We sell garden machines through dealers, and many customers want a small lawn kept short without mowing it themselves.
We need a robotic lawn mower that works unattended inside a buried boundary wire and returns to our existing charging station.

1. Volume: 30,000 a year.
2. Lawns up to 900 m², with each patch mown once every two days on average, in at most 12 hours a day. At least 1.3 hours of work per charge.
3. Cutting width at least 160 mm. Cutting height set by hand, without tools, from 25 to 50 mm in steps of 10 mm or finer.
4. Works on wet slopes up to 35%.
5. No larger than 650 mm long, 430 mm wide and 290 mm high. No more than 10 kg ready to run, so that one person can carry it in one hand.
6. Stands outdoors all season in sun and rain; IP44.
7. The station is fixed: 29.4 V, 1.5 A, through two blades 48 mm apart, which enter from the front with their undersides 135 to 141 mm above the ground. A fully flat mower must wake and charge.
8. Meets IEC 60335-2-107. A stop control on top must work without opening anything, and the cutter must stand within 2 seconds. It must also stop when lifted, and keep hands and feet away from the cutter.
9. It must notice an obstacle it touches ahead, behind or with its nose while turning.
10. The owner changes blades and battery with ordinary hand tools.
11. We are a plastics moulder with our own presses and assembly benches. Side actions in our moulds run in straight lines only, and assembly is by hand with screwdrivers.

The designer's answer:

**What the lawn asks of the machine**

x runs rearward from the rear axle and z up from the ground. I budget 8.5 kg, or 83 N. On a 35% slope the weight pulls back with 27.5 N, and grass drags with about a tenth of the wheel load, 8 N.

At 0.30 m/s and 180 mm of cut, one charge covers 0.30 × 0.18 × 3,600 × 1.3 = 250 m². Charging 2.9 Ah at 1.5 A takes 1.9 h, say 2.5 h with the taper. Twelve hours then give about three charges, or 790 m² a day: 1.75 passes over 900 m² in two days, before losses in turns and overlaps.

**Choices that set the layout**

| Question | Chosen | Rejected, and why |
|---|---|---|
| Drive | Two driven rear wheels, two front casters | Four driven wheels: two more gearmotors and wheels in place of casters add 1.7 kg, giving 10.2 kg. A steered wheel needs a third motor |
| Cutter | Three 2.5 g blades swinging on a disc | A rigid 180 × 40 × 2 mm steel bar carries about 20 J at 3,500 rpm; one small blade carries under 1 J and folds back |
| Height | Screw with 50 mm lead, and a latch | A self-locking 2 mm lead needs over 12 turns for the range asked |
| Touch sensing | Whole body floats on rubber posts | A switched nose bumper misses contact behind |

The cutter sits 190 mm ahead of the axle. Gearmotors lie across the tub at the axle, the main board ahead of them and the battery behind. This loads the driven wheels.

**Climbing on wet grass**

Each wheel needs (27.5 + 8) × 0.096 / 2 = 1.7 N m. The 24 V, 20 W gearmotor with its 169:1 planetary reducer gives 2.5 N m rated and 4.5 N m peak. At 30 rpm the 192 mm wheel runs at 0.30 m/s.

I estimate the centre of mass 95 mm ahead of the axle and 120 mm up. The rear tyres then carry 65 N uphill and need a friction of 0.55, hence the studs.

The gearbox carries torque only. Two 6801 bearings, 15 mm apart, carry the 12 mm axle. A tenfold shock on one wheel is 290 N. The outer bearing then takes 290 × 41.5 / 15 = 800 N, against a static rating of about 1 kN. The axle sees 290 × 23.8 / 149 = 46 MPa at its circlip groove.

**A cutter that spares stones and feet**

Tips sweep 180 mm. At 3,500 rpm a blade pulls 0.0025 × 0.072 × 367² = 24 N on its hardened shoulder screw. A direct 80 W motor gives 0.2 N m rated and needs no belt. Its two 608 bearings carry the disc.

A shield covers the disc, and its skirt reaches 3.5 mm below the blades. Fourteen fins at 16 mm pitch, down to 24 mm above the ground, bar the way from the tail. The cup's lower stop holds the blades at the 25 mm asked, 1 mm above the fins' ends; at 20 mm they would run 4 mm below them, with the skirt alone to guard them. The price is an uncut edge: the sides stand about 105 mm outside the blade circle.

The motor cup slides 35 mm on one 8 mm rod; a slot on a second rod stops it turning. The knob covers this in 252°, with eight notches 5 mm of height apart. The steep screw would run back under the cutter's weight, so a sprung latch holds the knob.

**A body that feels, and a stop key that needs no wire**

The body moves 5 mm fore and aft and yaws 0.6°. Two magnets in it pass over Hall sensors: one pair reads fore-and-aft shift, the other sideways shift at the nose. Rear caps stand about 6 mm behind the battery door, but a post narrower than the 270 mm or so between them would meet the fixed door, and the sensors wouldn't notice it. So a bar runs from cap to cap, 70 to 92 mm above the ground, with the grip's edge below it. It reaches 17 mm further back than the door. 30 N in its middle bend it 30 × 292³ / (48 × 5,000 × 760) = 4 mm; with 5 mm of travel that uses 9 of the 12 mm or more ahead of it. Two screws free it for the battery. Obstacles lower than 70 mm still pass under it and meet the fixed grip or the fins, which reach down to 24 mm, and the sensors don't notice them. The body needs a lower edge there; how low it can hang on rough lawn and still let a hand reach the grip has to be worked out.

The stop key stands through the lid and carries a magnet, read through the sealed cover. Pressing it, or breaking its sensor cable, clears a hardware latch that cuts the drives. A resistor slows the disc, then its windings are shorted. With about 4 × 10⁻⁴ kg m², stopping in 2 s needs 4 × 10⁻⁴ × 367 / 2 = 0.07 N m.

When the nose is lifted, the casters drop 8 mm and their magnets leave the sensors. Lifting by the tail leaves the casters loaded, so an accelerometer on the main board stops cutter and wheels when the mower tips past 25°, nose up or nose down. That lets a 35% slope, 19.3°, pass with some room for bumps, but facing uphill the axle could rise 306 × sin 44.3° = 214 mm first; a sprung feeler under the tail must catch it sooner, with its travel tested on rough lawn.

**Energy and the station's blades**

The station's 29.4 V is seven lithium cells at 4.2 V. Seven 2.9 Ah cells hold 7 × 3.6 × 2.9 = 73 Wh; 90% of that at 50 W lasts 1.3 h. The station feeds the logic through its own diode, so a flat mower wakes.

Each contact is a bronze arm that crests about 142 mm above the ground and gives 1.8 N/mm: 2 N at the highest blade, 13 N at the lowest. At the lowest the arm sees over 500 MPa, close to the yield of hard bronze.

**Materials and processes at 30,000 a year**

| Pieces | Material | Process, and what it asks |
|---|---|---|
| Body, lid, nose insert, rear caps, wheel faces | ASA, for sunlight | Moulded; draft, straight slides for side holes |
| Tub, motor cup, drive wheels, tail bar | PP-GF30 | Moulded; slides form the tub's motor pads |
| Cover, stop key | PC-ABS | Moulded; the cover needs no slide |
| Battery case and lid | Flame-retardant PC-ABS | Moulded, welded |
| Bumper strip, its tails, battery door, shield, caster wheels | PP, for blows | Moulded |
| Window, display lens | PC | Moulded; blanked |
| Disc, knob, caster forks, lid hinges | PA6-GF30 | Moulded |
| Motor mounts | PBT-GF30 | Moulded; bearing seats turned in one chucking |
| Latch, caster bushes, key guide | Acetal | Moulded |
| Tyres | TPE | Moulded over the wheels |
| Posts, mount gaskets; keymat | EPDM; silicone | Pressed or die-cut; pressed |
| Door gasket | Foam | Die-cut |
| Blades | Stainless 420 | Stamped, hardened, ground |
| Blade screws | Stainless 420 | Headed, hardened |
| Wheel axles, caster stems and axles | Stainless 304 | Headed or cut from bar; grooves turned |
| Key and latch springs | Stainless 304 | Coiled |
| Disc hub | Aluminium 6061-T6 | Turned |
| Charging contacts | Phosphor bronze | Stamped, bent |
| Cell straps and tabs | Nickel-plated steel | Blanked |
| Boards | FR4 | Populated, soldered |

Motors, gearboxes, bearings, seals, cells, lead screw, switch, vent and standard fasteners are bought.

**Keeping water out and leads in order**

A 3 mm silicone cord seals tub to cover, and a wiper seals the sliding cup. Caster stems stand in blind towers, so they never enter the dry room. The cutter motor's cable hangs in a loop for the 35 mm of travel. The cover's leads form one loom with one keyed plug, long enough to lay the cover beside the tub.

**Building and servicing it**

The tub takes switch, rods, cutter, drives, casters and boards from open sides. The finished cover is plugged in and screwed down. Knob, wheels and disc follow, then the body with its strip and caps, the lid, the battery with its door, and last the tail bar.

For a blade, the owner turns one screw from below; its lock nut stays in the disc. For the battery, the tail bar comes off first, two screws free the door and a loop pulls out the pack.

**Check against the brief**

The model that follows still lacks the tail feeler, the body's lower edge at the tail, the wheel brakes, a deeper grip, charging contacts with more reserve and cells above 2.9 Ah; its release waits for all six, and for the answer to the question under 11.

| Need | Verdict |
|---|---|
| 1 Volume | Processes suit it; not costed |
| 2 Lawn, 1.3 h | Estimated 1.75 passes in two days and 1.3 h, with no reserve in run time, so the wheel brakes may draw current only to switch; to be tested. Ageing cells will fall short of 1.3 h, so cells above 2.9 Ah, and their charging time, have to be worked out |
| 3 Cut | Met: 180 mm; 25 to 60 mm in 5 mm steps |
| 4 Slope | Torque met, 1.7 of 2.5 N m; wet grip to be tested. Standing still on the slope is missed: shorted windings may let the mower creep. Each wheel motor needs a brake with a latching pin that holds without current, 27.5 × 0.096 / 2 = 1.3 N m at the wheel, and drops from stored charge if power fails. Only 23 mm lie between the motors' ends, so the pins must stand above them; their room and mass have to be worked out |
| 5 Size, mass | Met as drawn: about 593 × 389 × 256 mm over screw heads and tail bar; 8.5 of 10 kg, before brakes, feeler and lower edge. Carrying in one hand isn't shown: the grip under the tail leaves fingers 17 to 19 mm, and a deeper one has to be worked out |
| 6 Weather, IP44 | To be tested |
| 7 Station | Voltage met. Position not shown: at the highest blade only about 1 mm is left for tolerances, and a higher crest would overstress the arm at the lowest. A longer arm or a stronger alloy must solve both; contact life at the lowest blade to be tested. Coils on the front board sense the boundary wire; keeping inside it and finding the station are to be tested |
| 8 Safety | Stop key met; lifting by the tail missed without the feeler; stopping time and guard probes to be tested |
| 9 Touch | Ahead, at the nose, and behind from 70 mm above the ground: travel provided, trip force to be tested. Behind, lower obstacles are missed: they pass under the tail bar and meet the fixed grip or fins |
| 10 Service | Met with a hex key and a screwdriver |
| 11 Making | Straight slides met; assembly with screwdrivers missed in part: cells and battery case are welded, bearings pressed in, inserts melted in, magnets, window and lens glued, circlips spread with pliers. A battery maker could do the welding; may we add a hand press, a hot tip, glue and circlip pliers for the rest? |

design.py (build123d, millimetres) builds the pieces and their assembly, and ends with product, the parts list, where each made piece names the folder of its shop programs. Its other words: bodies: what moves as one, the first standing still; joins: how the copies of a body hold; joints: a tree, each at 0 in the pose drawn; stops: copies that meet at the end of a range; couples: gears, screws, belts and cables; rolls: how it runs on the floor; springs: their two ends; cables: drawn only; order: each copy with the way it comes from, and how far; show: about six seconds of the product at work; along: threaded on before the wire is fixed; yearly: how many are made in a year; spec: the ratings, loads, sizes and flows of such a product; drives: what moves each axis; unit: two parts of one bought reducer or screw. Part 1 of 4:

FILE: design.py
import math
from functools import cache

from build123d import *

# The origin lies on the floor under the middle of the rear axle. The nose points to -x; the left side is -y.

SIDES = (-1, 1)

# Thread-forming screws: 3.5 x 13 for the housing, 2.9 x 9.5 for boards and small pieces
PILOT, CLEAR, BOSS, PILOT_DEPTH = 2.7, 3.9, 7.4, 11.5
SMALL_PILOT, SMALL_CLEAR, SMALL_BOSS, SMALL_DEPTH = 2.3, 3.2, 5.8, 9
M4_CLEAR, NUT_FLATS = 4.5, 7
SPACER, SPACER_SEAT = (4.3, 6, 3.5), 5.95  # brass spacers carry the M4 screws' clamp through plastic walls
MAGNET_D, MAGNET_H, MAGNET_SEAT = 8, 3, 8.15

# Shell. A net is a list of loops from the hem up; each loop runs from the middle of the nose to the middle of the tail.
WALL = 3.4
SKIRT_Z, HEM_Z, SKIRT_LEAN, WELL_Z = 29, 29, 0.045, 203
GRIP_Z, GRIP_ARCH, GRIP_HALF = 230, 3.5, 44  # the deck dips a little under the lid's arched rear edge, so that a fingertip hooks under it
SKIRT = [(-430, 0), (-406, 114), (-333, 164), (-245, 179), (-170, 189), (-92, 189), (-45, 172), (30, 172), (112, 170), (128, 104), (142, 0)]
SKIRT_TOPS = [71, 71, 71, 72, 76, 76, 76, 76, 76, 76, 76]
SHELL_LOOPS = [
    # foot of the lower body, its crease, its top edge, foot of the cabin, shoulder, edge of the lid's well, floor of the well
    [(-424, 0, 76), (-400, 111, 76), (-331, 159, 76), (-245, 174, 77), (-158, 184, 81), (-112, 168, 81), (-45, 166, 81), (30, 166, 81), (109, 166, 81), (125, 101, 81), (139, 0, 81)],
    [(-423, 0, 94), (-399, 110, 95), (-330.5, 157.5, 97), (-255, 169, 114), (-188, 174, 130), (-112, 152, 152), (-45, 162, 170), (30, 162, 170), (104, 162, 150), (122, 97, 152), (137, 0, 154)],
    [(-409, 0, 113), (-389, 98, 113), (-326, 142, 115), (-258, 147, 129), (-190, 150, 148), (-116, 147, 173), (-45, 156, 198), (30, 156, 200), (88, 154, 182), (111, 90, 203), (123, 0, 212)],
    [(-345, 0, 121), (-341, 106, 121), (-325, 129, 121), (-260, 138, 131), (-192, 142, 150), (-119, 136, 177), (-45, 124, 202), (30, 116, 204), (72, 110, 201), (91, 86, 208), (97, 0, 219)],
    [(-340, 0, 184), (-335, 88, 177), (-316, 112, 171), (-254, 118, 193), (-190, 121, 227), (-115, 122, 243), (-45, 112, 239), (25, 105, 229), (68, 100, 223), (88, 82, 226), (93, 0, 234)],
    [(-281, 0, 221), (-278, 46, 217), (-247, 64.5, 218), (-226, 69, 227), (-184, 78, 239), (-114, 86, 245), (-50, 85, 240), (31, 82, 232), (45, 66, 232), (59.5, 46.5, 234), (60, 0, GRIP_Z)],
    [(-280, 0, WELL_Z), (-277, 45, WELL_Z), (-246, 62.5, WELL_Z), (-225, 67, WELL_Z), (-183, 75, WELL_Z), (-114, 83, WELL_Z), (-50, 82, WELL_Z), (30, 80, WELL_Z), (44, 64, WELL_Z), (57, 45, WELL_Z), (58, 0, WELL_Z)],
]
SHELL_BLENDS = ([50, 16, 12, 30, 6, 10, 30, 30, 12, 16, 40], [0, 0, 0, 4, [2, 2, 2, 2, 2, 2, 3, 4, 12, 16, 16], 2, 2.5, 1.2, 0])

# Wheel arches, as (x, z) from the front foot to the rear leg
ARCH_IN, ARCH_IN_LEAN, ARCH_BAND_Y, ARCH_OUT, ARCH_OUT_LEAN, ARCH_BASE_Z = 139, 0.03, 154, 185.5, 0.05, 75
ARCH_RIDGE = [(-154, 56), (-128, 160), (-103, 211), (-52, 228), (10, 239), (60, 235), (100, 225), (123, 174), (148, 104), (150, 56)]
ARCH_BAND = [(-152, 56), (-124, 158), (-99, 206), (-51, 224), (10, 236), (60, 232), (98, 222), (121, 173), (146, 103), (148, 56)]
ARCH_CREASE = [(-141, 56), (-110, 154), (-88, 198), (-46, 211), (5, 218), (44, 215), (82, 209), (104, 164), (134, 103), (136, 56)]
ARCH_BLENDS = ([0, 20, 19, 24, 26, 20, 15, 20, 0, 0], [0, 2.5, 3, 5, 0])
WHEEL_OPENING = [(-113, 10), (-111, 78), (-108, 132), (-95, 161), (-70, 186), (-38, 193), (2, 196), (42, 195), (70, 188), (99, 150), (119, 110)]
LEG_END_Z, TAIL_EDGE_Z, TAIL_HALF = 110, 166, 131
PLATE, PLATE_Z, PLATE_DEPTH = [(123.5, 16), (118.6, 52), (145, 52)], (170, 200), 0.4  # the recess for the rating plate in the tail
NOSE_OPENING, NOSE_OPENING_Z = [(-382, 36), (-366, 48), (-366, 78), (-341, 108.5), (-318, 108.5)], (108, 142)
FLOAT, FLOAT_TURN, FLOAT_ROOM = 5, 0.6, 0.75  # the shell's bump travel, its yaw, and the room above and below it
GUIDE_XS, GUIDE_Z = (42, -180), WELL_Z + FLOAT_ROOM  # the pins that hold the shell down: it yaws on the first, and stops on the second
ROLL_STOP_X, ROLL_STOP_Y = -30, (70, 80)  # a rib on each side catches the shell before an arch meets its tyre
RAIN_AT, RAIN_SEAT = [(-12, 128), (2, 128)], (198.2, 202.8)
BUMP_AT, BUMP_MAGNET_Z = [(-222, 0, 90), (12, -68, 0)], 188  # x, y and the turn of the Hall board under it

# Lid. Each row runs from the middle of the underside over the side band and the scoop's rim to the crown.
LID_WALL = 2.8
LID_ROWS = [
    [(-278, 0, 204), (-278, 46, 204), (-271, 44, 217), (-266, 40, 226), (-265.5, 28, 227), (-265.3, 18, 227.3), (-265, 0, 227.8)],
    [(-246, 0, 204), (-247, 63, 204), (-246, 62, 218), (-244, 57, 229), (-244, 39, 235), (-244, 26, 238), (-244, 0, 240)],
    [(-222, 0, 204), (-225, 68, 204), (-225, 67, 227), (-224, 62, 237), (-223, 43, 247), (-223, 32, 249), (-223, 0, 251)],
    [(-206, 0, 204), (-203, 73, 204), (-203, 72, 234), (-203, 67, 243), (-205, 47, 251), (-207, 36, 245.5), (-208, 0, 245.5)],
    [(-165, 0, 204), (-165, 80, 204), (-165, 79, 241), (-165, 74, 249), (-165, 53, 254.5), (-165, 44, 250), (-165, 0, 251)],
    [(-120, 0, 204), (-114, 85, 204), (-114, 84, 245), (-114, 79, 252), (-124, 53, 255), (-124, 44, 255), (-124, 0, 256.5)],
    [(-50, 0, 204), (-50, 84, 204), (-50, 83, 240), (-50, 78, 248), (-50, 53, 250.5), (-50, 36, 251.5), (-50, 0, 252.5)],
    [(31, 0, 204), (31, 81, 204), (31, 80, 232), (31, 74, 242), (31, 53, 243.5), (31, 36, 244.5), (31, 0, 245)],
    [(77.5, 0, 204), (77.5, 48, 204), (58, 45, 233), (52, 41, 242), (51.7, 28, 242.5), (51.5, 18, 242.8), (51.3, 0, 243)],
]
LID_BLENDS = ([0, 0, 0, 2.5, 2.5, 2.5, 16], [0, 3, 5, 5, 18, 18, 30, 4, 0])
LID_EDGE = [(-300, 218.3), (-246, 218.3), (-225, 227.3), (-184, 239.3), (-114, 245.3), (-50, 240.3), (31, 232.3), (58, 234.3), (100, 234.3)]
WINDOW, WINDOW_T, WINDOW_LAP = (-87, -36, 46), 1.3, 3
GATE_ROOM = 0.5  # taken off the window's front edge, the wheel face's rim and the height latch, for what is left of their gates
HINGE_X, HINGE_Z, HINGE_PIN, LID_OPEN = -261, 215, 5, 90  # the open lid stands past its centre
HINGE_Y, HINGE_SPAN, HINGE_T = 28.5, 27, 3.4
HINGE_ARM, HINGE_ARM_T, HINGE_SLIT, HINGE_BARB = (3.8, 11.6), 1.6, 1.2, 0.8  # the hinge block's two snap arms
LUG_Y, LUG_T, LUG_FRONT, LUG_TAIL, LUG_SLOPE = 35.5, 3.4, 7.5, 28, 35
CATCH_AT, CATCH_Z = (44, 26), 232

# Stop key
KEY_X, KEY_LENGTH, KEY_WIDTH, KEY_WALL = 10.5, 43, 96, 2.2
KEY_FOOT_Z, KEY_BEND_Z, KEY_EDGE_Z, KEY_TOP_Z, KEY_BEVEL = 234, 245, 253.6, 255.2, 6.5
KEY_STEM_Y, KEY_STEM_D, KEY_STEM_Z, KEY_TRAVEL, KEY_MAGNET_Z, PEDESTAL_Z = 28, 6.2, 224, 6, 191.3, 234
KEY_SPRING_D, KEY_SPRING_WIRE, KEY_TUBE_D = 9.5, 0.7, 11
KEY_GUIDE_D, KEY_GUIDE_Z, KEY_SEAT_Z = 15.6, (191.5, 246.5), 222

# Nose insert
NOSE_WALL = 2.6
NOSE_NET = [
    [(-404, 0, 108), (-392, 86, 108), (-342, 117, 108), (-300, 117, 108), (-300, 0, 108)],
    [(-372, 0, 164), (-361, 72, 159), (-337, 94, 160), (-302, 94, 160), (-302, 0, 162)],
    [(-349, 0, 181), (-343, 60, 178), (-329, 82, 175), (-304, 82, 175), (-304, 0, 183)],
    [(-328, 0, 186), (-327, 36, 186), (-320, 46, 186), (-308, 46, 186), (-308, 0, 186)],
]
NOSE_BLENDS = ([40, 10, 0, 0, 0], [0, 4, 0, 0])
NOSE_SCREW, NOSE_SEAT = (-374.5, 60), (114, 118.6)
CONTACT_Y, CONTACT_X, CONTACT_W, CONTACT_T = 24, -314, 10, 0.8  # charging contacts
CONTACT_FOOT, CONTACT_R, CONTACT_BENDS = 7, 2, [(10, 42), (-45, 16)]  # each bend and the length after it: the rising arm, the lead-in
CONTACT_SEAL, CONTACT_SEAL_DEPTH = (6, 1.5), 1.15  # an O-ring round the spacer, under the contact
NOSE_SLOT = (-391, -374, 9)  # the way in for the station's blades

# Bumper strip, its tail plates and the caps of the rear legs
STRIP_Z, STRIP_T, STRIP_RIBS, GROOVE, STRIP_END = (26, 72), 3, 7, 0.8, -139
STRIP_SCREWS = {-1: [(2, -294, 42), (4, -155, 49)], 1: [(2, -267, 49), (4, -155, 49)]}  # for each side: facet of the skirt, x, z
NOSE_STRIP_SCREW = (0, -417, 42)
TAIL_SCREWS = [(4, -121, 68), (4, -121, 41)]
TAIL_PLATE = [(-138.5, 28), (-80, 30), (-80, 49), (-95, 49), (-101, 77), (-112, 77), (-113, 74), (-138.5, 73)]
CAP_WALL, CAP_FRONT = 2.2, 118
CAP_NET = [  # the caps stand more than the bump travel behind the battery door
    [(100, 184, 68), (136, 183, 69), (144.5, 160, 69.2), (145.5, 142, 69.2), (100, 140, 68)],
    [(100, 188, 73), (140, 186.5, 74), (150.5, 160, 75), (152.5, 138, 75), (100, 136, 73)],
    [(100, 188.5, 108), (136, 187, 108), (150.5, 157, 108), (154, 136.8, 108), (100, 135, 108)],
    [(100, 187, 146), (116, 186, 146), (134, 157, 146), (137, 137.5, 146), (100, 136, 146)],
]
CAP_BLENDS = ([0, 4, 3, 2.5, 0], [0, 3, 12, 0])
CAP_TOP = [(120, 141), (156, 140.5), (183, 118), (200, 118)]  # y, z
CAP_SCREW = (132, 161, 95)
BAR_SEAT, TAIL_BAR = (155, 146, 81), (304, 22, 10, 2.5)  # where the tail bar sits on the caps; its length, height, depth and wall

# Chassis
CHASSIS_WALL, RIM_Z, FLANGE, FLANGE_T = 3.5, 120, 6, 4.2
TAIL_X = 118
CHASSIS, CHASSIS_RADII = [(-346, 84), (-328, 102), (-240, 111), (-120, 112), (70, 112), (TAIL_X, 104)], [12, 14, 200, 300, 60, 10]
DRAFT = math.tan(math.radians(1))
FLOOR_Z, TROUGH_Z, TROUGH_X = 90, 64, -31
NOSE_DECK_Z, TOP_Z, TAIL_DECK_Z = 134, 184, 162
EARS = [(-354.5, 0), *((x, s * y) for x, y in [(-354.5, 68), (-285, 115), (-200, 119.8), (-120, 120.5), (-42, 120.5), (42, 120.5), (95, 116.5)] for s in SIDES)]
DOWEL_AT, DOWEL_D = (70, 120), 4  # the cover sits on the two guide rods; this pin in its slot clocks it
CORD, CORD_OUT, CORD_DEPTH, CORD_IN, FLANGE_GAP = 3, 1.3, 2.3, 2.5, 88  # across the tail the cord lies further in, behind the door's gasket
TOWER, TOWER_Z = (-100, -26, 55), 226
POSTS, POST_H, POST_HEAD = [(-306, 56, NOSE_DECK_Z), (74, 58, TAIL_DECK_Z)], 36, 16
RAIN_SOCKET_AT, VENT_AT, PLUG_HOLE = (6, 95), (-210, 87), 8
SWITCH_AT, SWITCH_GAP, SWITCH_WALL = (92, 18), 0.8, 2.2  # under the tail, behind the guard comb
CLIP_XS, CLIP_Y = (-235, -145), 70  # pairs of posts that grip the front board's cable
LOOM_CLIP, LEAD_CLIP, LOOM_Z = (-60, 62), (-170, 66), 165  # pairs of posts that grip the cover's leads
GUARD_FINS = [-22, -11, 0, 11, 22]
COMB_FINS, COMB_X, COMB_Z = range(-104, 105, 16), (-18, -8, 14, 32), 24  # between the wheels a comb keeps hands and feet from the cutter
APRON, APRON_RADII, APRON_Z = [(112, 96), (131, 90), (138, 35)], [0, 12, 150], 92

# Battery and its door
DOOR_X, DOOR_WALL = 121, 2.5
DOOR_NET = [
    [(DOOR_X, 0, 161), (DOOR_X, 86, 161), (DOOR_X, 86, 92.3), (DOOR_X, 0, 92.3)],
    [(135, 0, 160.4), (131, 85, 160.4), (138, 84.5, 93), (142, 0, 93)],
    [(140, 0, 155), (136, 78, 154), (145, 74, 105), (147.5, 0, 104)],
    [(142.6, 0, 142), (142.6, 22, 142), (146.8, 22, 114), (146.8, 0, 114)],
]
DOOR_BLENDS = ([30, 7, 10, 30], [0, 2, 4, 0])
DOOR_SCREW, DOOR_SEAT_Z, GASKET_T, GASKET_GAP = (130, 30), APRON_Z - 3.2, 5, 3.3
DOOR_LUG_X, DOOR_LUG_Y, DOOR_LUG_W, DOOR_LUG_H = (107, 111), 40, 10, 1.5
DOOR_TONGUE = (102, 100, 2.2)  # x of its tip, width, thickness
BAY_HALF, BAY_Z, BULKHEAD_X, RAIL_Y = 72, (100, 141), 41, 45
CELLS, CELL_D, CELL_L, CELL_PITCH, CELL_Z = 7, 18.4, 65, 19, 122.3  # 18650 cells
PACK_X, PACK_LENGTH, PACK_HALF, PACK_Z, PACK_WALL, CRADLES = 87, 71, 69.5, (100.4, 134.5), 2, (-18, 26)
STRAP_T, STRAP_W, TAB_L = 0.3, 8, 16
SOCKET, SOCKET_Z = (16, 8), 107.6
PULL_REACH, PULL_HALF, PULL_H, PACK_STOP_Y = 16, 26, 6, 30  # the battery's pull loop, and the ribs that stop it ahead

# Wheel drives. Along the axle, sizes count outward from the gearbox's face.
AXLE_Z, GEARBOX_Y, PAD_Y = 96, 107.5, 112.2
GEARBOX_D, GEARBOX_L, WHEEL_MOTOR_L, GEARBOX_BOLTS, GEAR_RATIO = 42, 52, 44, 35, 169
GEARBOX_PILOT, GEARBOX_PILOT_L = 22, 3
SHAFT_D, SHAFT_HEX, SHAFT_HEX_PLAY, SHAFT_HEAD_D, SHAFT_HEAD, SHAFT_SOCKET, SHAFT_TAP = 12, 8, 0.2, 14.8, (1, 11), 8, 13
MOUNT_SIZE, MOUNT_T, MOUNT_GAP, MOUNT_PILOT, SEAL_AT, MOUNT_END = (48, 38), 4, 2, 25, 33.2, 38.7
BEARING_D, BEARING_W, BEARINGS_AT, BEARING_SEAT = 21, 5, (SHAFT_HEAD[1], 26), 20.94  # two 6801
CIRCLIP_AT, CIRCLIP_GROOVE = BEARINGS_AT[1] + BEARING_W + 0.2, (11.5, 1.1)  # the groove is that of DIN 471 12
WHEEL_AT, WHEEL_W, WHEEL_R, TREAD_R, RIM_R, WEB_Z = 38.5, 33, 96, 87, 81, (18, 22)
WHEEL_HUB, WHEEL_HEX = (2, 28), 10  # the hub's two ends, and its hexagon across flats
SHAFT_STEP, SHAFT_END = WHEEL_AT + WHEEL_HUB[0], WHEEL_AT + WHEEL_HUB[1] - 0.1
STUDS, STUD_ROWS = 32, [27, 16.5, 6, 16.5]  # the studs follow one another: outer, middle, inner, middle
FACE_R, FACE_RING_R, FACE_Z, FACE_FLOOR_Z, FACE_HUB_Z, FACE_WALL = 82.5, 71, 34, 28, 45, 2.2
RIM_TOP = FACE_Z - FACE_WALL + 0.1
SPOKE = (-30, -24, 17, 31)  # across a spoke: foot, top, top, foot
HOOK_R, HOOK_W, BARB, BARB_SLOPE = 74.5, 12, 0.7, 35  # the barbs slope, and let go under about 17 N each
NOTCH_TURN = 45  # the prising notch and the first spoke lie between two hooks
WHEEL_TURN = {-1: -146.25, 1: 112.5}

# Casters
CASTER_X, CASTER_Y, CASTER_R, CASTER_W, CROWN, TRAIL, CASTER_DROP = -326, 82, 34, 42, 3, 20, 8
STEM_D, STEM_Z, BUSH_Z, BUSH_D, BUSH_LAND, BUSH_FLANGE = 8, (70, 121.3), (82, 109), (14.2, 13.4), 4.5, 1.5
BUSH_LUG, BUSH_LUG_TURN = 25, 128  # a screw through this lug, ahead of the fork, keeps the bush in
CASTER_TOWER_D, CASTER_TOWER_Z = 17.4, 124.5  # each stem stands in a blind tower of the tub
FORK_Z, FORK_TOP, FORK_IN, FORK_OUT, CASTER_AXLE_D = 70.5, 78.9, 21.4, 25, 6
CLIP_Z = BUSH_Z[1] + CASTER_DROP
STEM_KNURL, STEM_MAGNET_D, STEM_GROOVE = 8.06, 6, (6, 0.8)  # the knurl at half its height; the groove is that of DIN 6799 6

# Cutter, drawn at its highest setting
CUTTER_X, CUT_Z, CUT_RANGE = -190, 60, 35
BLADES, BLADE_L, BLADE_W, BLADE_T, BLADE_EYE, BLADE_HOLE, BLADE_BEVEL, PIVOT_R = 3, 35, 18, 0.6, 11.5, 6.3, 20, 66
DISC_R, DISC_Z, DISC_SEAT_Z, DISC_BOLTS, INSERT_L = 78, 61.3, 69, 15, 6
CRUSH_D, CRUSH_H, CRUSH = 1, 3, 0.15  # three crush ribs in each trap keep the lock nut there while its blade is changed
HUB_FLANGE_D, HUB_D, HUB_PILOT_D, HUB_BORE, HUB_Z, HUB_SCREW_Z = 42, 18, 14, 8, (66.5, DISC_SEAT_Z, 74, 82), 78
BLADE_MOTOR_D, BLADE_MOTOR_L, BLADE_MOTOR_BOLTS, BLADE_MOTOR_PILOT = 57, 58, 19, 25
MOTOR_SEAL, MOTOR_GROOVE = (48, 1.5), (23.9, 25.9, 1.15)  # O-ring: bore and cord; its groove: radii and depth
CUP_R, CUP_Z, CUP_FLOOR_Z, CUP_TOP_Z, SLEEVE_TOP_Z, SHIELD_BOLTS, SHIELD_R = 40, 83, 86.5, 146, 170, 33.5, 97
SHIELD_Z, SHIELD_SLOT_Z, SHIELD_SLOT_W, SHIELD_SLOTS = CUT_Z - 3.5, CUT_Z + 6, 10, range(126, 235, 9)  # the skirt reaches below the blades; in front it is a comb
ROD_AT, ROD_D, ROD_Z, ROD_L, SLEEVE_BORE, WIPER_D = (44, 40), 8, 94, 85, 8.1, 90
LEAD_X, LEAD, LEAD_D, LEAD_FOOT_Z, NUT_SCREW_Y = 60, 50, 10, 104, 11.5
KNOB_X, KNOB_Z, KNOB_R, COLLAR_Z, DETENTS = CUTTER_X + LEAD_X, 200, 22, 199.5, 8
LATCH_R, LATCH_D, LATCH_TRAVEL, DETENT_SEAT_Z, LATCH_TOP_Z = 27.2, 9, 3, 185, 209
TOOTH_R, TOOTH_T, TOOTH_DEPTH = 18.5, 3, 2

# Boards
BOARD_T = 1.6
MAIN_AT, MAIN_SIZE, MAIN_HOLES = (-68, 0, 104), (74, 190), [(x, y) for x in (-32, 32) for y in (-90, 90)] + [(-32, 0), (32, 0)]
FRONT_AT, FRONT_SIZE, FRONT_HOLES = (-323, 0, 117), (32, 144), [(10, -65), (10, 65), (-10, -22), (-10, 22)]
PANEL_AT, PANEL_SIZE, PANEL_HOLES = (-63, 0, 212.4), (64, 100), [(-1, -40), (-1, 40), (26.5, -20), (26.5, 20)]
HALL_Z, HALL_SIZE, HALL_HOLES = 178, (42, 22), [(-17, 0), (17, 0)]
HALL_AT = [(KEY_X, 0, 0), *BUMP_AT]
MAIN_PLUGS = {"battery": (29, 50), "switch": (10, 67), "left wheel": (26, -26), "right wheel": (26, 22), "disc": (-26, -55.5), "front": (-31, 56), "cover": (-29, 25)}
FRONT_PLUG, PANEL_PLUG, HALL_PLUG, HALL_SENSORS, COIL_Y = (10, 0), (24, 0), (0, 6.5), (-4.5, 4.5), 50
DISPLAY_X, DISPLAY, LENS_T, LENS_LAP = -78, (20, 52), 1.5, 3
KEYS_X, KEYS_Y, KEYCAP_D, KEYMAT, KEYMAT_BEAD, TACT_H = -50, [-36, -18, 0, 18, 36], 10, (19, 91), 1, 5
STUD_Y, STUD_HOLE = 44.2, 2.2  # the keymat's two studs, and their holes in the panel board


# ---------------------------------------------------------------- shapes that the pieces share

def both_sides(half):
    """A loop from its half: the first and last point lie on the middle plane."""
    return [*half, *((p[0], -p[1], *p[2:]) if isinstance(p, tuple) else p for p in half[-2:0:-1])]


def blended(points, blends, closed):
    """Each corner of a polygon as the three poles of its blend, and the poles of every span."""
    poles, spans, n = [], [], len(points)
    for i, (p, size) in enumerate(zip(points, blends)):
        if poles:
            spans.append([len(poles) - 1, len(poles)])
        if size:
            a, b = (p + (q - p) * min(size / (q - p).length, 0.45) for q in (points[i - 1], points[(i + 1) % n]))
            spans.append([len(poles), len(poles) + 1, len(poles) + 2])
        poles += [a, p, b] if size else [p]
    return poles, spans + [[len(poles) - 1, 0]] * closed


def inset(net, depth):
    """The net moved inward by a wall's thickness. Its first and last loop stay flat."""
    n, moved = len(net[0]), []
    middle = sum((p for loop in net for p in loop), Vector()) / (n * len(net))
    swept = sum((net[k][i] - middle).dot((net[k][(i + 1) % n] - net[k][i]).cross(net[k + 1][i] - net[k][i])) for k in range(len(net) - 1) for i in range(n))
    for k, loop in enumerate(net):
        moved.append([])
        for i, p in enumerate(loop):
            along = [p - loop[i - 1], loop[(i + 1) % n] - p]
            across = [p - net[k - 1][i]] * (k > 0) + ([net[k + 1][i] - p] if k + 1 < len(net) else [])
            normals = [a.cross(b).normalized() * -math.copysign(1, swept) for a in along for b in across]
            if k in (0, len(net) - 1):
                cap = sum((loop[j - 1].cross(loop[j]) for j in range(n)), Vector()).normalized() * math.copysign(1, swept) * (-1 if k else 1)
                normals += [cap, cap]
            x, y, z = (sum((m * m.dot(e) for m in normals), e * 0.03) for e in (Vector(1, 0, 0), Vector(0, 1, 0), Vector(0, 0, 1)))
            b = sum(normals, Vector()) * depth
            step = (y.cross(z) * b.X + z.cross(x) * b.Y + x.cross(y) * b.Z) / x.dot(y.cross(z))
            moved[-1].append(p + step + cap * (depth - step.dot(cap)) if k in (0, len(net) - 1) else p + step)
    return moved


def skin(net, round_blends, cross_blends, depth=0):
    """A sculpted solid: a loft through the loops of a net, with every crease blended and both ends flat."""
    net = [[Vector(p) for p in loop] for loop in net]
    for k in (0, -1):
        normal = sum((net[k][j - 1].cross(p) for j, p in enumerate(net[k])), Vector()).normalized()
        level = sum(p.dot(normal) for p in net[k]) / len(net[k])
        net[k] = [p + normal * (level - p.dot(normal)) for p in net[k]]
    loops = [blended(loop, round_blends, True) for loop in (inset(net, depth) if depth else net)]
    corner = [i for i, size in enumerate(round_blends) for _ in range(3 if size else 1)]
    sizes = [[b[k] if isinstance(b, list) else b for b in cross_blends] for k in corner]
    columns = [blended([poles[i] for poles, _ in loops], size, False) for i, size in enumerate(sizes)]
    faces = [Face.make_bezier_surface([[columns[i][0][j] for j in up] for i in span]) for span in loops[0][1] for up in columns[0][1]]
    for poles, spans in (loops[0], loops[-1]):
        faces.append(Face(Wire([Edge.make_bezier(*(poles[i] for i in span)) for span in spans])))
    return Solid(Shell(faces))


def twin_skin(half_net, blends, depth=0):
    """The same for a net that is given for one side of the middle plane."""
    cross = [both_sides(b) if isinstance(b, list) else b for b in blends[1]]
    return skin([both_sides(loop) for loop in half_net], both_sides(blends[0]), cross, depth)


def outline(points, blends):
    """A closed flat outline with blended corners."""
    poles, spans = blended([Vector(p) for p in points], blends, True)
    return Face(Wire([Edge.make_bezier(*(poles[i] for i in s)) if len(s) == 3 else Edge.make_line(*(poles[i] for i in s)) for s in spans]))


def across(points, y0, y1, blends=None):
    """An outline in x and z, extruded from y0 to y1."""
    return Solid.extrude(outline([(x, y0, z) for x, z in points], blends or [0] * len(points)), (0, y1 - y0, 0))


def half_section(*points):
    """An outline in radius and height, to revolve about z."""
    return Face(Wire.make_polygon([(r, 0, z) for r, z in points]))


def turned(*points):
    return Solid.revolve(half_section(*points), 360, Axis.Z)


def mitred(points, i, out):
    """Corner i of a clockwise outline, with both its sides moved outward."""
    a, p, b = (Vector(*points[k % len(points)][:2]) for k in (i - 1, i, i + 1))
    m, n = (Vector(-t.Y, t.X).normalized() for t in (p - a, b - p))
    return p + (m + n) * (out / (1 + m.dot(n)))


def plan(points, radii, z=0, out=0):
    """A clockwise outline with round corners at height z, grown by out."""
    corners = [mitred(points, i, out) + Vector(0, 0, z) for i in range(len(points))]
    arcs = []
    for i, (p, r) in enumerate(zip(corners, radii)):
        a, b = ((q - p).normalized() for q in (corners[i - 1], corners[(i + 1) % len(corners)]))
        r, half = r and max(r + out * math.copysign(1, a.cross(b).Z), 0.3), math.radians(a.get_angle(b) / 2)
        arcs.append((p + a * (r / math.tan(half)), p + (a + b).normalized() * (r / math.sin(half) - r), p + b * (r / math.tan(half))) if r else (p,))
    edges = []
    for arc, after in zip(arcs, arcs[1:] + arcs[:1]):
        edges += [Edge.make_three_point_arc(*arc)] if len(arc) == 3 else []
        edges.append(Edge.make_line(arc[-1], after[0]))
    return Face(Wire(edges))


def mirrored(half, radii):
    """An outline and its radii from the half at +y, given from nose to tail."""
    return [*half, *((x, -y) for x, y in half[::-1])], [*radii, *radii[::-1]]


def oblong(x0, x1, half, radius):
    return mirrored([(x0, half), (x1, half)], [radius] * 2)


def tapered(shape, z0, z1, out=0, draft=DRAFT):
    """An outline raised from z0 to z1, narrowing by its draft."""
    return Solid.make_loft([plan(*shape, z0, out).outer_wire(), plan(*shape, z1, out - draft * abs(z1 - z0)).outer_wire()], ruled=True)


def box(x0, x1, y0, y1, z0, z1):
    return Solid.make_box(abs(x1 - x0), abs(y1 - y0), abs(z1 - z0), Plane((min(x0, x1), min(y0, y1), min(z0, z1))))


def rod(start, way, d, length):
    return Solid.make_cylinder(d / 2, length, Plane(origin=start, z_dir=way))


def bore(x, y, z0, z1, d):
    return rod((x, y, min(z0, z1)), (0, 0, 1), d, abs(z1 - z0))


def boss(x, y, root, tip, d, draft=DRAFT * 0.7):
    """A drafted post, d across at its tip."""
    return Solid.make_cone(d / 2 + draft * abs(tip - root), d / 2, abs(tip - root), Plane(origin=(x, y, root), z_dir=(0, 0, tip - root)))


def hole(x, y, mouth, floor, d):
    """A cored hole with draft, d across at half its depth."""
    taper = DRAFT * 0.65 * abs(floor - mouth)
    return boss(x, y, mouth, floor, d - taper, DRAFT * 0.65)


def rib(a, b, root, tip, t=1.6, draft=DRAFT * 0.6):
    """A drafted rib from a to b in plan, t thick at its tip."""
    along = (Vector(b) - Vector(a)).normalized()
    side = Vector(-along.Y, along.X) * (t / 2)
    return tapered(([tuple(p) for p in (Vector(a) + side, Vector(b) + side, Vector(b) - side, Vector(a) - side)], [0] * 4), tip, root, draft=-draft)


def polar(r, degrees):
    return r * math.cos(math.radians(degrees)), r * math.sin(math.radians(degrees))


def ring_of(count, r, start=0):
    return [polar(r, start + 360 * k / count) for k in range(count)]


def spots(at, holes):
    """A board's holes in plan, from its place."""
    return [(at[0] + x, at[1] + y) for x, y in holes]


def hexagon(across_flats, z0, z1):
    return Solid.extrude(Face(Wire.make_polygon([(*at, z0) for at in ring_of(6, across_flats / math.sqrt(3))])), (0, 0, z1 - z0))


def flatted(d, flat, waist, mouth):
    """A cored bore with one flat, which faces +x. It has its size at the waist and opens toward its mouth."""
    taper = DRAFT * 0.6 * abs(mouth - waist)
    return boss(0, 0, mouth, waist, d, DRAFT * 0.6) - across([(flat, waist), (d, waist), (d, mouth), (flat + taper, mouth)], -d, d)


# ---------------------------------------------------------------- shell

def skirt_point(i, z, out=0):
    """Corner i of the skirt at height z."""
    p = mitred(both_sides(SKIRT), i, out - SKIRT_LEAN * (z - SKIRT_Z))
    return p.X, p.Y, z


def on_skirt(facet, side, z, x):
    """The plane of a facet of the skirt, with its origin at x and z, and its normal outward."""
    a, b, c = (Vector(p[0], side * p[1], p[2]) for p in (skirt_point(facet, z), skirt_point(facet + 1, z), skirt_point(facet, z + 10)))
    share = (x - a.X) / (b.X - a.X)
    return Plane(origin=a + (b - a) * share, x_dir=b - a, z_dir=(c - a).cross(b - a) * side)


STRIP_SEATS = [on_skirt(f, s, z, x) for s in SIDES for f, x, z in STRIP_SCREWS[s]]
NOSE_SEATS = [on_skirt(f, s, z, x) for s in SIDES for f, x, z in [NOSE_STRIP_SCREW]]
TAIL_SEATS = [on_skirt(f, s, z, x) for s in SIDES for f, x, z in TAIL_SCREWS]


def skirt_holes(seats, depth, reach=10):
    """Screw holes at a depth under the skirt's face; each lies along x or y, as a slide draws it."""
    ways = [Vector(round(s.z_dir.X), round(s.z_dir.Y), 0) for s in seats]
    return [rod(s.origin - s.z_dir * depth - way * 5, way, 5, reach) for s, way in zip(seats, ways)]


@cache
def shell_body(depth=0):
    skirt = [[skirt_point(i, HEM_Z - WALL - 0.6) for i in range(len(SKIRT))], [skirt_point(i, z) for i, z in enumerate(SKIRT_TOPS)]]
    return twin_skin(skirt + SHELL_LOOPS, SHELL_BLENDS, depth)


@cache
def arch_body(side, depth=0):
    inner = lambda x, z: (x, side * (ARCH_IN + ARCH_IN_LEAN * (z - ARCH_BASE_Z)), z)
    outer = lambda x, z: (x, side * (ARCH_OUT - ARCH_OUT_LEAN * (z - ARCH_BASE_Z)), z)
    within = lambda x, z: (x * 0.85, 66 + (z - 56) * 0.8)
    net = [[inner(*within(*p)) for p in ARCH_RIDGE], [inner(*p) for p in ARCH_RIDGE], [(x, side * ARCH_BAND_Y, z) for x, z in ARCH_BAND],
           [outer(*p) for p in ARCH_CREASE], [outer(*within(*p)) for p in ARCH_CREASE]]
    return skin(net, *ARCH_BLENDS, depth)


def pedestal(depth=0):
    """The stop key's seat in the well."""
    return tapered(oblong(KEY_X - 16.5, KEY_X + 16.5, 43, 5), PEDESTAL_Z - depth, WELL_Z - 8, -depth, -2 * DRAFT)


def shell_solid(depth=0):
    return shell_body(depth).fuse(arch_body(-1, depth), arch_body(1, depth), pedestal(depth))


def shell_openings(more=0):
    """What is cut away from below: the hem, the wheel openings and the ends of the legs, the tail, the window behind the nose insert."""
    edge = [(WHEEL_OPENING[0][0] - DRAFT * (HEM_Z - 10), HEM_Z), *WHEEL_OPENING[1:]]
    loop = [(-520, -40), (-520, HEM_Z), *edge, (260, LEG_END_Z), (260, -40)]
    under = across([tuple(mitred(loop, i, more))[:2] for i in range(len(loop))], -260, 260, [0, 0, 0, 20, 14, 14, 14, 16, 16, 14, 14, 14, 0, 0, 0])
    half, top = TAIL_HALF + more, TAIL_EDGE_Z + more
    tail = Solid.extrude(outline([(85, -half - 8, 60), (85, -half, top), (85, half, top), (85, half + 8, 60)], [0, 20, 20, 0]), (175, 0, 0))
    nose = tapered(mirrored(NOSE_OPENING, [8, 8, 10, 3, 0]), NOSE_OPENING_Z[0], NOSE_OPENING_Z[1] + more, 1.5 + more, 0.16)
    return [under - box(-130, 100, -110, 110, 180, 260), tail, nose]


def post_places():
    return [(x, s * y, z) for x, y, z in POSTS for s in SIDES]


def post_socket(x, y, z):
    """A tube that hangs from the roof, with a cross inside for the post's head to stop on."""
    head = z + POST_H
    tube = boss(x, y, 245, head - 10, POST_HEAD + 3.4) - boss(x, y, 246, head - 11, POST_HEAD, -DRAFT * 0.6)
    return tube.fuse(rib((x - 8.6, y), (x + 8.6, y), 244, head, 1.2), rib((x, y - 8.6), (x, y + 8.6), 244, head, 1.2))


def cap_tab(side):
    """The tab in a rear leg that the cap is screwed to, with a cheek at each side."""
    x, y, z = CAP_SCREW
    tab = tapered(([(x - 2.9, side * y + 9), (x, side * y + 9), (x, side * y - 9), (x - 2.9, side * y - 9)], [0] * 4), z - 6, z + 50, draft=-DRAFT * 0.6)
    slope = across([(x - 5, z - 5), (x, z - 5), (x, z + 95), (x - 15, z + 95), (x - 14, z + 26)], -200, 200)
    return tab.fuse(*(rib((x - 16, side * y + s * 7.5), (x - 1, side * y + s * 7.5), z + 95, z - 5) & slope for s in SIDES))


def nut_trap(seat):
    """Two ribs inside the skirt, which keep a nut from turning. They run up until the wall leans over them."""
    along, out = (Vector(v.X, v.Y).normalized() for v in (seat.x_dir, seat.z_dir))
    feet = [Vector(seat.origin.X, seat.origin.Y) + along * s * (NUT_FLATS / 2 + 1.05) for s in SIDES]
    return [rib(at - out * (WALL - 1), at - out * (WALL + 4.2), 150, seat.origin.Z - 5, 1.6, DRAFT * 0.3) for at in feet]


def make_shell():
    floor = WELL_Z - WALL
    nose = [(NOSE_SCREW[0], s * NOSE_SCREW[1]) for s in SIDES]
    stems = [(KEY_X, s * KEY_STEM_Y) for s in SIDES]
    rain = oblong(RAIN_AT[0][0] - 6, RAIN_AT[1][0] + 6, 5.5, 5)
    inside = [*(post_socket(*at) for at in post_places()),
              *(boss(x, y, PEDESTAL_Z, KEY_STEM_Z, KEY_STEM_D + 4.2) for x, y in stems), boss(KEY_X, 0, PEDESTAL_Z, KEY_SEAT_Z, KEY_GUIDE_D + 4),
              *(r for seat in STRIP_SEATS + NOSE_SEATS + TAIL_SEATS[1::2] for r in nut_trap(seat)),
              *(boss(x, y, WELL_Z, BUMP_MAGNET_Z, MAGNET_D + 3.4) for x, y, _ in BUMP_AT),
              *(boss(x, y, NOSE_SEAT[1], NOSE_SEAT[0], 9) for x, y in nose),
              *(rib((HINGE_X - 19, s * (HINGE_Y - 4.5)), (HINGE_X + 56, s * (HINGE_Y - 4.5)), WELL_Z, floor - 11, 2) for s in SIDES),
              Pos(0, RAIN_AT[0][1]) * tapered(rain, RAIN_SEAT[1], RAIN_SEAT[0])]
    with BuildPart() as shell:
        add(shell_solid())
        add([*(boss(x, y, NOSE_SEAT[0] + 1, NOSE_SEAT[1], 8.4) for x, y in nose),
             Pos(0, RAIN_AT[0][1]) * tapered(rain, RAIN_SEAT[0] + 1, RAIN_SEAT[1], -0.3),
             *(boss(x, y, PEDESTAL_Z - 1, PEDESTAL_Z + 3, KEY_SPRING_D + 3.4) for x, y in stems),
             boss(*CATCH_AT, WELL_Z - 1, CATCH_Z - 2.9, BOSS)])
        add(shell_solid(WALL).cut(*inside), mode=Mode.SUBTRACT)
        add(shell_openings(), mode=Mode.SUBTRACT)
        add(tapered(mirrored(PLATE, [100, 1, 0]), *PLATE_Z, draft=-DRAFT) - shell_body(PLATE_DEPTH), mode=Mode.SUBTRACT)
        add([cap_tab(s) & arch_body(s, WALL / 2) for s in SIDES])
        # the well's floor lets the control tower, the height knob and its latch, the guide pins, the lid's lugs and its hinges' arms through, and stops the shell on the tower
        with BuildSketch(Plane.XY.offset(floor - 1)):
            add(plan(*oblong(*TOWER, 8), out=FLOAT + 2 * DRAFT * (TOWER_Z - floor)))
            with Locations((KNOB_X, 0)):
                Circle(KNOB_R + FLOAT + 2)
            with Locations((KNOB_X, -LATCH_R)):
                Circle(LATCH_D / 2 + FLOAT + 4.5)
            for x in GUIDE_XS:
                with Locations((x, 0)):
                    SlotCenterToCenter(2 * FLOAT + 1, BOSS + max(0.5, 0.15 + 2 * (GUIDE_XS[0] - x) * math.tan(math.radians(FLOAT_TURN))))
            with Locations(*((HINGE_X + (HINGE_SPAN - LUG_FRONT) / 2, s * LUG_Y) for s in SIDES)):
                RectangleRounded(HINGE_SPAN + LUG_FRONT + 3, LUG_T + 1.8, 1)
            with Locations(*((HINGE_X + HINGE_SPAN / 2, s * HINGE_Y) for s in SIDES)):
                Rectangle(2 * HINGE_ARM[1] + 0.3, HINGE_T + 0.2)
        extrude(amount=WALL + 2, mode=Mode.SUBTRACT)
        add([*(hole(x, y, PEDESTAL_Z + 1, KEY_STEM_Z - 1, KEY_STEM_D + 0.6) for x, y in stems),
             *(hole(x, y, PEDESTAL_Z + 4, PEDESTAL_Z, KEY_SPRING_D + 0.4) for x, y in stems),
             bore(KEY_X, 0, KEY_SEAT_Z - 1, PEDESTAL_Z + 1, KEY_GUIDE_D - 0.1),
             *(bore(x, y, BUMP_MAGNET_Z, BUMP_MAGNET_Z + MAGNET_H, MAGNET_SEAT) for x, y, _ in BUMP_AT),
             *(boss(x, y, BUMP_MAGNET_Z + 1, floor, MAGNET_D - 1.6) for x, y, _ in BUMP_AT),
             *(bore(x, y, NOSE_SEAT[0] - 1, NOSE_SEAT[1] + 1, CLEAR) for x, y in nose),
             *(bore(x, y, RAIN_SEAT[0] - 1, RAIN_SEAT[1] + 1, M4_CLEAR) for x, y in RAIN_AT),
             hole(*CATCH_AT, CATCH_Z, WELL_Z + 1, PILOT - 0.1),
             *(rod((CAP_SCREW[0] - 5, s * CAP_SCREW[1], CAP_SCREW[2]), (1, 0, 0), CLEAR, 7) for s in SIDES),
             *skirt_holes(STRIP_SEATS + NOSE_SEATS + TAIL_SEATS, WALL / 2)], mode=Mode.SUBTRACT)
    return shell.part


@cache
def lid_body(depth=0):
    return twin_skin(LID_ROWS, LID_BLENDS, depth)


def under_lid(more=0):
    x, z = LID_EDGE[-1][0], LID_EDGE[-1][1] + more
    ends = [(x, s * GRIP_HALF, z - 0.5) for s in SIDES]
    grip = Face(Wire([Edge.make_three_point_arc(ends[0], (x, 0, z + GRIP_ARCH), ends[1]), Edge.make_line(*ends[::-1])]))
    edge = across([*((x, z + more) for x, z in LID_EDGE), (x, 150), (LID_EDGE[0][0], 150)], -140, 140, [0, 3, 9, 18, 28, 28, 4, 0, 0, 0, 0])
    return edge + Solid.extrude(grip, (CATCH_AT[0] + 6 - x, 0, 0))


def key_outline():
    return oblong(KEY_X - KEY_LENGTH / 2, KEY_X + KEY_LENGTH / 2, KEY_WIDTH / 2, 4)


def lid_lug(side):
    """A hinge lug. The sloping edge of its tail meets the hinge's second pin when the lid is open."""
    meets = Vector(polar(HINGE_SPAN, -LID_OPEN)) - Vector(polar(HINGE_PIN / 2, -LUG_SLOPE))
    edge = lambda z: (meets.X + (z - meets.Y) * math.tan(math.radians(LUG_SLOPE)), z)
    shape = [(HINGE_X + x, HINGE_Z + z) for x, z in [(-LUG_FRONT, 26), (edge(0)[0] + 2, 26), edge(0), edge(-LUG_TAIL), (0.5 - LUG_FRONT, -LUG_TAIL)]]
    y = side * LUG_Y
    lug = across(shape, y - 3, y + 3, [0, 0, 5, 1, 1]) & rib((HINGE_X - 20, y), (HINGE_X + 20, y), HINGE_Z + 27, HINGE_Z - LUG_TAIL - 1, LUG_T)
    return (lug & lid_body(LID_WALL / 2)) + (lug & under_lid(-3))


def make_lid():
    catch = boss(*CATCH_AT, 250, CATCH_Z, MAGNET_D + 3.4) - bore(*CATCH_AT, CATCH_Z, CATCH_Z + MAGNET_H, MAGNET_SEAT) - boss(*CATCH_AT, CATCH_Z, 251, MAGNET_D - 1.8)
    with BuildPart() as lid:
        add(lid_body())
        add(under_lid(), mode=Mode.SUBTRACT)
        add(lid_body(LID_WALL), mode=Mode.SUBTRACT)
        add([*(lid_lug(s) for s in SIDES), catch & lid_body(LID_WALL / 2)])
        add(tapered(oblong(*WINDOW, 3), 240, 265, 0.2, 0) - lid_body(WINDOW_T + 0.05), mode=Mode.SUBTRACT)
        add([tapered(oblong(*WINDOW, 3), 240, 265, -WINDOW_LAP, 0), tapered(key_outline(), 236, 260, 1.2, 0),
             rod((HINGE_X, -40, HINGE_Z), (0, 1, 0), HINGE_PIN + 0.3, 80)], mode=Mode.SUBTRACT)
    return lid.part


def make_lid_window():
    with BuildPart() as window:
        extrude(plan(*oblong(WINDOW[0] + GATE_ROOM, *WINDOW[1:], 3), 240), 25, dir=(0, 0, 1))
        add(lid_body(), mode=Mode.INTERSECT)
        add(lid_body(WINDOW_T), mode=Mode.SUBTRACT)
    return window.part


def make_lid_hinge():
    """A block with two pins: the lid turns on the front one and stops on the rear one. The origin lies between them.
    It stands on two feet; a tongue sets it in a slot of the well's floor, and two arms snap under the floor."""
    floor, collar, tip, r = WELL_Z - HINGE_Z, LUG_Y - HINGE_Y - LUG_T / 2 - 0.7, LUG_Y - HINGE_Y + 3, HINGE_PIN / 2
    (near, far), half, root, catch, end = HINGE_ARM, HINGE_T / 2, -r - 1.1, floor - WALL - 0.05, HINGE_SPAN / 2 + 2
    pin = Rot(-90, 0, 0) * turned((0, -half), (r + 0.8, -half), (r + 0.8, half), (r + 0.7, collar), (r, collar), (r - 0.06, tip - 0.5), (r - 0.5, tip), (0, tip))
    core = Rot(-90, 0, 0) * boss(0, 0, -half, tip - 2.5, 2, 4 * DRAFT)
    side = [(near - HINGE_SLIT - 0.8, catch - 3), (near - HINGE_SLIT, catch - 1), (near - HINGE_SLIT, root), (far + HINGE_SLIT, root), (far + HINGE_SLIT, floor), (end, floor), (end, 0), (HINGE_SPAN / 2, r)]
    arm = [(-half, root), (-half, catch), (-half - HINGE_BARB, catch), (-half - HINGE_BARB, catch - 0.8), (0.4 - half, catch - 3.5), (HINGE_ARM_T - half, catch - 3.5), (HINGE_ARM_T - half, root)]
    with BuildPart() as hinge:
        add(across([*side, *((-x, z) for x, z in side[::-1])], -half, half))
        for s in SIDES:
            add(Pos(s * HINGE_SPAN / 2, 0) * pin)
            add(Pos(s * HINGE_SPAN / 2, 0) * core, mode=Mode.SUBTRACT)
            extrude(Face(Wire.make_polygon([(s * near, y, z) for y, z in arm])), far - near, dir=(s, 0, 0))
    return hinge.part


def key_body(depth=0):
    x0, x1, half = KEY_X - KEY_LENGTH / 2, KEY_X + KEY_LENGTH / 2, KEY_WIDTH / 2
    loop = lambda within, z: [(x0 + within, 0, z), (x0 + within, half - within, z), (x1 - within, half - within, z), (x1 - within, 0, z)]
    return twin_skin([loop(-0.3, KEY_FOOT_Z - 4), loop(0, KEY_BEND_Z), loop(KEY_BEVEL, KEY_EDGE_Z), loop(KEY_BEVEL + 7, KEY_TOP_Z)], ([0, 4, 4, 0], [0, 1, 1.5, 0]), depth)


def make_stop_key():
    """It is guided by the tube that carries its magnet, and kept in by the two stems."""
    roof = KEY_TOP_Z - 1
    with BuildPart() as key:
        add(key_body())
        add([key_body(KEY_WALL), box(-50, 50, -60, 60, 220, KEY_FOOT_Z)], mode=Mode.SUBTRACT)
        add([boss(KEY_X, s * KEY_STEM_Y, roof, KEY_STEM_Z, KEY_STEM_D - 0.2) for s in SIDES])
        add([boss(KEY_X, 0, roof, KEY_MAGNET_Z, KEY_TUBE_D), *(rib((KEY_X, s * 11.5), (KEY_X, s * 20), roof, PEDESTAL_Z + KEY_TRAVEL) for s in SIDES)])
        add([*(hole(KEY_X, s * KEY_STEM_Y, KEY_STEM_Z, KEY_STEM_Z + 22, SMALL_PILOT - 0.1) for s in SIDES),
             bore(KEY_X, 0, KEY_MAGNET_Z, KEY_MAGNET_Z + MAGNET_H, MAGNET_SEAT), boss(KEY_X, 0, KEY_MAGNET_Z, KEY_TOP_Z - KEY_WALL - 0.3, 6)], mode=Mode.SUBTRACT)
    return key.part


def make_key_guide():
    """An acetal sleeve, pressed into the key's seat. Its bore follows the draft of the key's tube, with 0.2 of play when the key is down."""
    (low, high), r = KEY_GUIDE_Z, KEY_GUIDE_D / 2
    inner = lambda z: KEY_TUBE_D / 2 + DRAFT * 0.7 * (z + KEY_TRAVEL - KEY_MAGNET_Z) + 0.1
    with BuildPart() as guide:
        revolve(half_section((inner(low), low), (r - 0.8, low), (r - 0.3, KEY_SEAT_Z - 1), (r - 0.12, KEY_SEAT_Z), (r, PEDESTAL_Z - 4.5), (r, PEDESTAL_Z), (r + 2, PEDESTAL_Z), (r + 2, PEDESTAL_Z + 1.8), (r + 0.25, PEDESTAL_Z + 1.8),
                             (r + 0.1, high), (inner(high) + 0.4, high), (inner(high - 0.6), high - 0.6)), Axis.Z)
    return guide.part


def nose_body(depth=0):
    return twin_skin(NOSE_NET, NOSE_BLENDS, depth)


def make_nose_insert():
    bosses = [boss(NOSE_SCREW[0], s * NOSE_SCREW[1], 150, NOSE_SEAT[1], BOSS) for s in SIDES]
    with BuildPart() as nose:
        add(nose_body())
        add(box(-328, -290, -130, 130, 100, 190), mode=Mode.SUBTRACT)
        add(nose_body(NOSE_WALL).cut(*bosses), mode=Mode.SUBTRACT)
        add(shell_body(-0.3), mode=Mode.SUBTRACT)
        add([hole(NOSE_SCREW[0], s * NOSE_SCREW[1], NOSE_SEAT[1], NOSE_SEAT[1] + 16.5, PILOT) for s in SIDES], mode=Mode.SUBTRACT)
        add([Pos(0, s * CONTACT_Y) * tapered(oblong(*NOSE_SLOT, 2), 112, 170, draft=0) for s in SIDES], mode=Mode.SUBTRACT)
    return nose.part


def strip_body(section):
    """A section, as (out from the skirt, z), run round the nose."""
    end = lambda out, z: (STRIP_END, skirt_point(4, z, out)[1], z)
    half = [[skirt_point(i, z, out) for out, z in section] for i in range(5)] + [[end(*p) for p in section]]
    net = [[(x, -y, z) for x, y, z in loop] for loop in half[:0:-1]] + half
    return skin(net, [0] * len(section), [0, *SHELL_BLENDS[0][4:0:-1], *SHELL_BLENDS[0][:5], 0])


def make_bumper_strip():
    low, high = STRIP_Z
    pitch = (high - low) / STRIP_RIBS
    grooves = [(out, low + k * pitch + dz) for k in range(1, STRIP_RIBS) for out, dz in ((STRIP_T, -1), (STRIP_T - GROOVE, 0), (STRIP_T, 1))]
    with BuildPart() as strip:
        add(strip_body([(0.04, low), (STRIP_T - 1, low), (STRIP_T, low + 1), *grooves, (STRIP_T, high - 1.5), (STRIP_T - 1.5, high), (0.04, high)]))
        add(skirt_holes(STRIP_SEATS + NOSE_SEATS, -STRIP_T / 2), mode=Mode.SUBTRACT)
    return strip.part


def make_strip_tail():
    """Flat, and so the same on both sides. Its x and y are the robot's x and z."""
    with BuildPart() as tail:
        with BuildSketch():
            add(plan(TAIL_PLATE[::-1], [1.5, 0, 1.5, 2, 9, 2, 2, 1.5]))
            with Locations(*((x, z) for _, x, z in TAIL_SCREWS)):
                Circle(M4_CLEAR / 2, mode=Mode.SUBTRACT)
        extrude(amount=STRIP_T, dir=(0, 0, 1))
    return tail.part


def cap_body(side, depth=0):
    return skin([[(x, side * y, z) for x, y, z in loop] for loop in CAP_NET], *CAP_BLENDS, depth)


def over_cap(side, less=0):
    return Solid.extrude(outline([(90, side * y, z + 1 - less) for y, z in [*CAP_TOP, (CAP_TOP[-1][0], 220), (CAP_TOP[0][0], 220)]], [0, 2, 2, 0, 0, 0]), (120, 0, -4))

def bumper_cap(side):
    x, y, z = CAP_SCREW
    stud = Solid.make_cone(BOSS / 2, BOSS / 2 + 0.25, 22, Plane(origin=(x + 0.15, side * y, z), z_dir=(1, 0, 0)))
    back, u, v = BAR_SEAT
    seat = Solid.make_cone(BOSS / 2, BOSS / 2 + 0.2, 12, Plane(origin=(back - PILOT_DEPTH - 2, side * u, v), z_dir=(1, 0, 0)))
    with BuildPart() as cap:
        add(cap_body(side))
        add(cap_body(side, CAP_WALL).cut(stud, seat), mode=Mode.SUBTRACT)
        add(Solid.make_cone(BOSS / 2 + 0.1, BOSS / 2, 4, Plane(origin=(back - 4, side * u, v), z_dir=(1, 0, 0))))  # the tail bar's seat
        add([over_cap(side), box(80, CAP_FRONT, -200, 200, 50, 160), Pos(x, side * y, z) * Rot(0, 90, 0) * hole(0, 0, 0, PILOT_DEPTH, PILOT),
             Pos(back, side * u, v) * Rot(0, -90, 0) * hole(0, 0, 0, PILOT_DEPTH, PILOT)], mode=Mode.SUBTRACT)
    return cap.part


def make_left_bumper_cap():
    return bumper_cap(-1)


def make_right_bumper_cap():
    return bumper_cap(1)


def make_tail_bar():
    """A tray from cap to cap, open to the rear, so that its screws' heads lie sunk. The origin lies between its seats, and z points rearward."""
    length, height, depth, t = TAIL_BAR
    frame = oblong(-length / 2, length / 2, height / 2, 4)
    with BuildPart() as bar:
        add(tapered(frame, depth, 0))
        add(tapered(frame, depth + 1, t, -t), mode=Mode.SUBTRACT)
        add([bore(s * BAR_SEAT[1], 0, -1, t + 1, CLEAR) for s in SIDES], mode=Mode.SUBTRACT)
    return bar.part


def make_shell_post():
    """A hollow rubber column: screwed down by its foot, its head squeezed into a socket of the shell, whose weight shortens it by 0.4."""
    head, top = POST_HEAD / 2 + 0.2, POST_H + 0.4
    with BuildPart() as post:
        revolve(half_section((CLEAR / 2, 0), (9, 0), (9, 2.5), (7, 4), (7, POST_H - 11), (head, POST_H - 8), (head, POST_H - 2), (head - 1.2, top),
                             (4.8, top), (4.3, 3), (CLEAR / 2, 3)), Axis.Z)
    return post.part


# ---------------------------------------------------------------- chassis

def chassis_outline():
    return mirrored(CHASSIS, CHASSIS_RADII)


def cord_outline():
    return mirrored([*CHASSIS[:-1], (TAIL_X - CORD_IN, CHASSIS[-1][1] + 0.4)], CHASSIS_RADII)


def rounded_off(solid, radius, keep):
    """Rounds the edges between the drafted sides and the floor or roof; keep is the height of the rim."""
    sides = [f for f in solid.faces() if abs(f.normal_at().Z) < 0.05]
    edges = [e for f in solid.faces() if 0.05 < abs(f.normal_at().Z) and abs(f.center().Z - keep) > 1 for e in f.edges() if any(e in s.edges() for s in sides)]
    return solid.fillet(radius, edges)


def tub_body(depth=0, top=RIM_Z):
    floor = [(-400, 200), (200, 200), (200, TROUGH_Z), (TROUGH_X + 6, TROUGH_Z), (TROUGH_X, FLOOR_Z), (-400, FLOOR_Z)]
    side_view = plan(floor, [0, 0, 0, 7, 4, 0], 0, -depth)
    solid = tapered(chassis_outline(), top, 50, DRAFT * (top - RIM_Z) - depth) & Solid.extrude(Plane.XZ.offset(-150) * side_view, (0, -300, 0))
    return rounded_off(solid, 4.5 - depth, top)


def cover_body(depth=0, foot=RIM_Z):
    roof = [(-400, 60), (-400, NOSE_DECK_Z), (-290, NOSE_DECK_Z), (-245, TOP_Z), (54, TOP_Z), (60, TAIL_DECK_Z), (200, TAIL_DECK_Z), (200, 60)]
    side_view = plan(roof, [0, 0, 8, 14, 6, 3, 0, 0], 0, -depth)
    solid = tapered(chassis_outline(), foot, 200, DRAFT * (RIM_Z - foot) - depth) & Solid.extrude(Plane.XZ.offset(-150) * side_view, (0, -300, 0))
    tower = tapered(oblong(*TOWER, 8), TOWER_Z - depth, TOP_Z - 6, -depth, -2 * DRAFT)
    return rounded_off(solid, 4.5 - depth, foot) + tower.fillet(4.2 - depth, tower.faces().sort_by(Axis.Z)[-1].edges())


def flange(root, tip):
    """The flange round the rim, with its ears. It stops at each side of the battery door."""
    ears = [boss(x, y, root, tip, 10.5, DRAFT) for x, y in [*EARS, DOWEL_AT]]
    return tapered(chassis_outline(), root, tip, FLANGE).fuse(*ears) - box(TAIL_X - 1, 140, -FLANGE_GAP, FLANGE_GAP, 100, 140)


def bay_opening():
    return Solid.extrude(outline([(TAIL_X - 8, y, z) for y, z in [(-BAY_HALF, BAY_Z[0]), (-BAY_HALF - 0.4, RIM_Z), (-BAY_HALF, BAY_Z[1]), (BAY_HALF, BAY_Z[1]), (BAY_HALF + 0.4, RIM_Z), (BAY_HALF, BAY_Z[0])]], [2, 0, 2, 2, 0, 2]), (9, 0, 0))


def apron(depth=0):
    """The skirt under the battery door, open from below: the carrying grip."""
    fall = across([(100, APRON_Z + 0.2 - depth), (160, APRON_Z - 0.8 - depth), (160, 110), (100, 110)], -120, 120)
    return tapered(mirrored(APRON, APRON_RADII), APRON_Z + 1, TROUGH_Z - depth, -depth, -3 * DRAFT) - fall


def rod_places():
    return [(CUTTER_X + ROD_AT[0], s * ROD_AT[1]) for s in SIDES]


def gearbox_bolts():
    return ring_of(4, GEARBOX_BOLTS / 2, 45)


def bush_seat(more=0):
    """The outside of a caster's bush, or the bore that takes it, in radius and height: a straight land that is pressed in, and a self-locking cone above it."""
    (low, high), (wide, narrow) = BUSH_Z, (d / 2 + more for d in BUSH_D)
    return [(wide, low), (wide, low + BUSH_LAND), (narrow, high)]


def bush_screws():
    return [(CASTER_X + x, s * CASTER_Y + y) for s in SIDES for x, y in [polar(BUSH_LUG, -s * BUSH_LUG_TURN)]]
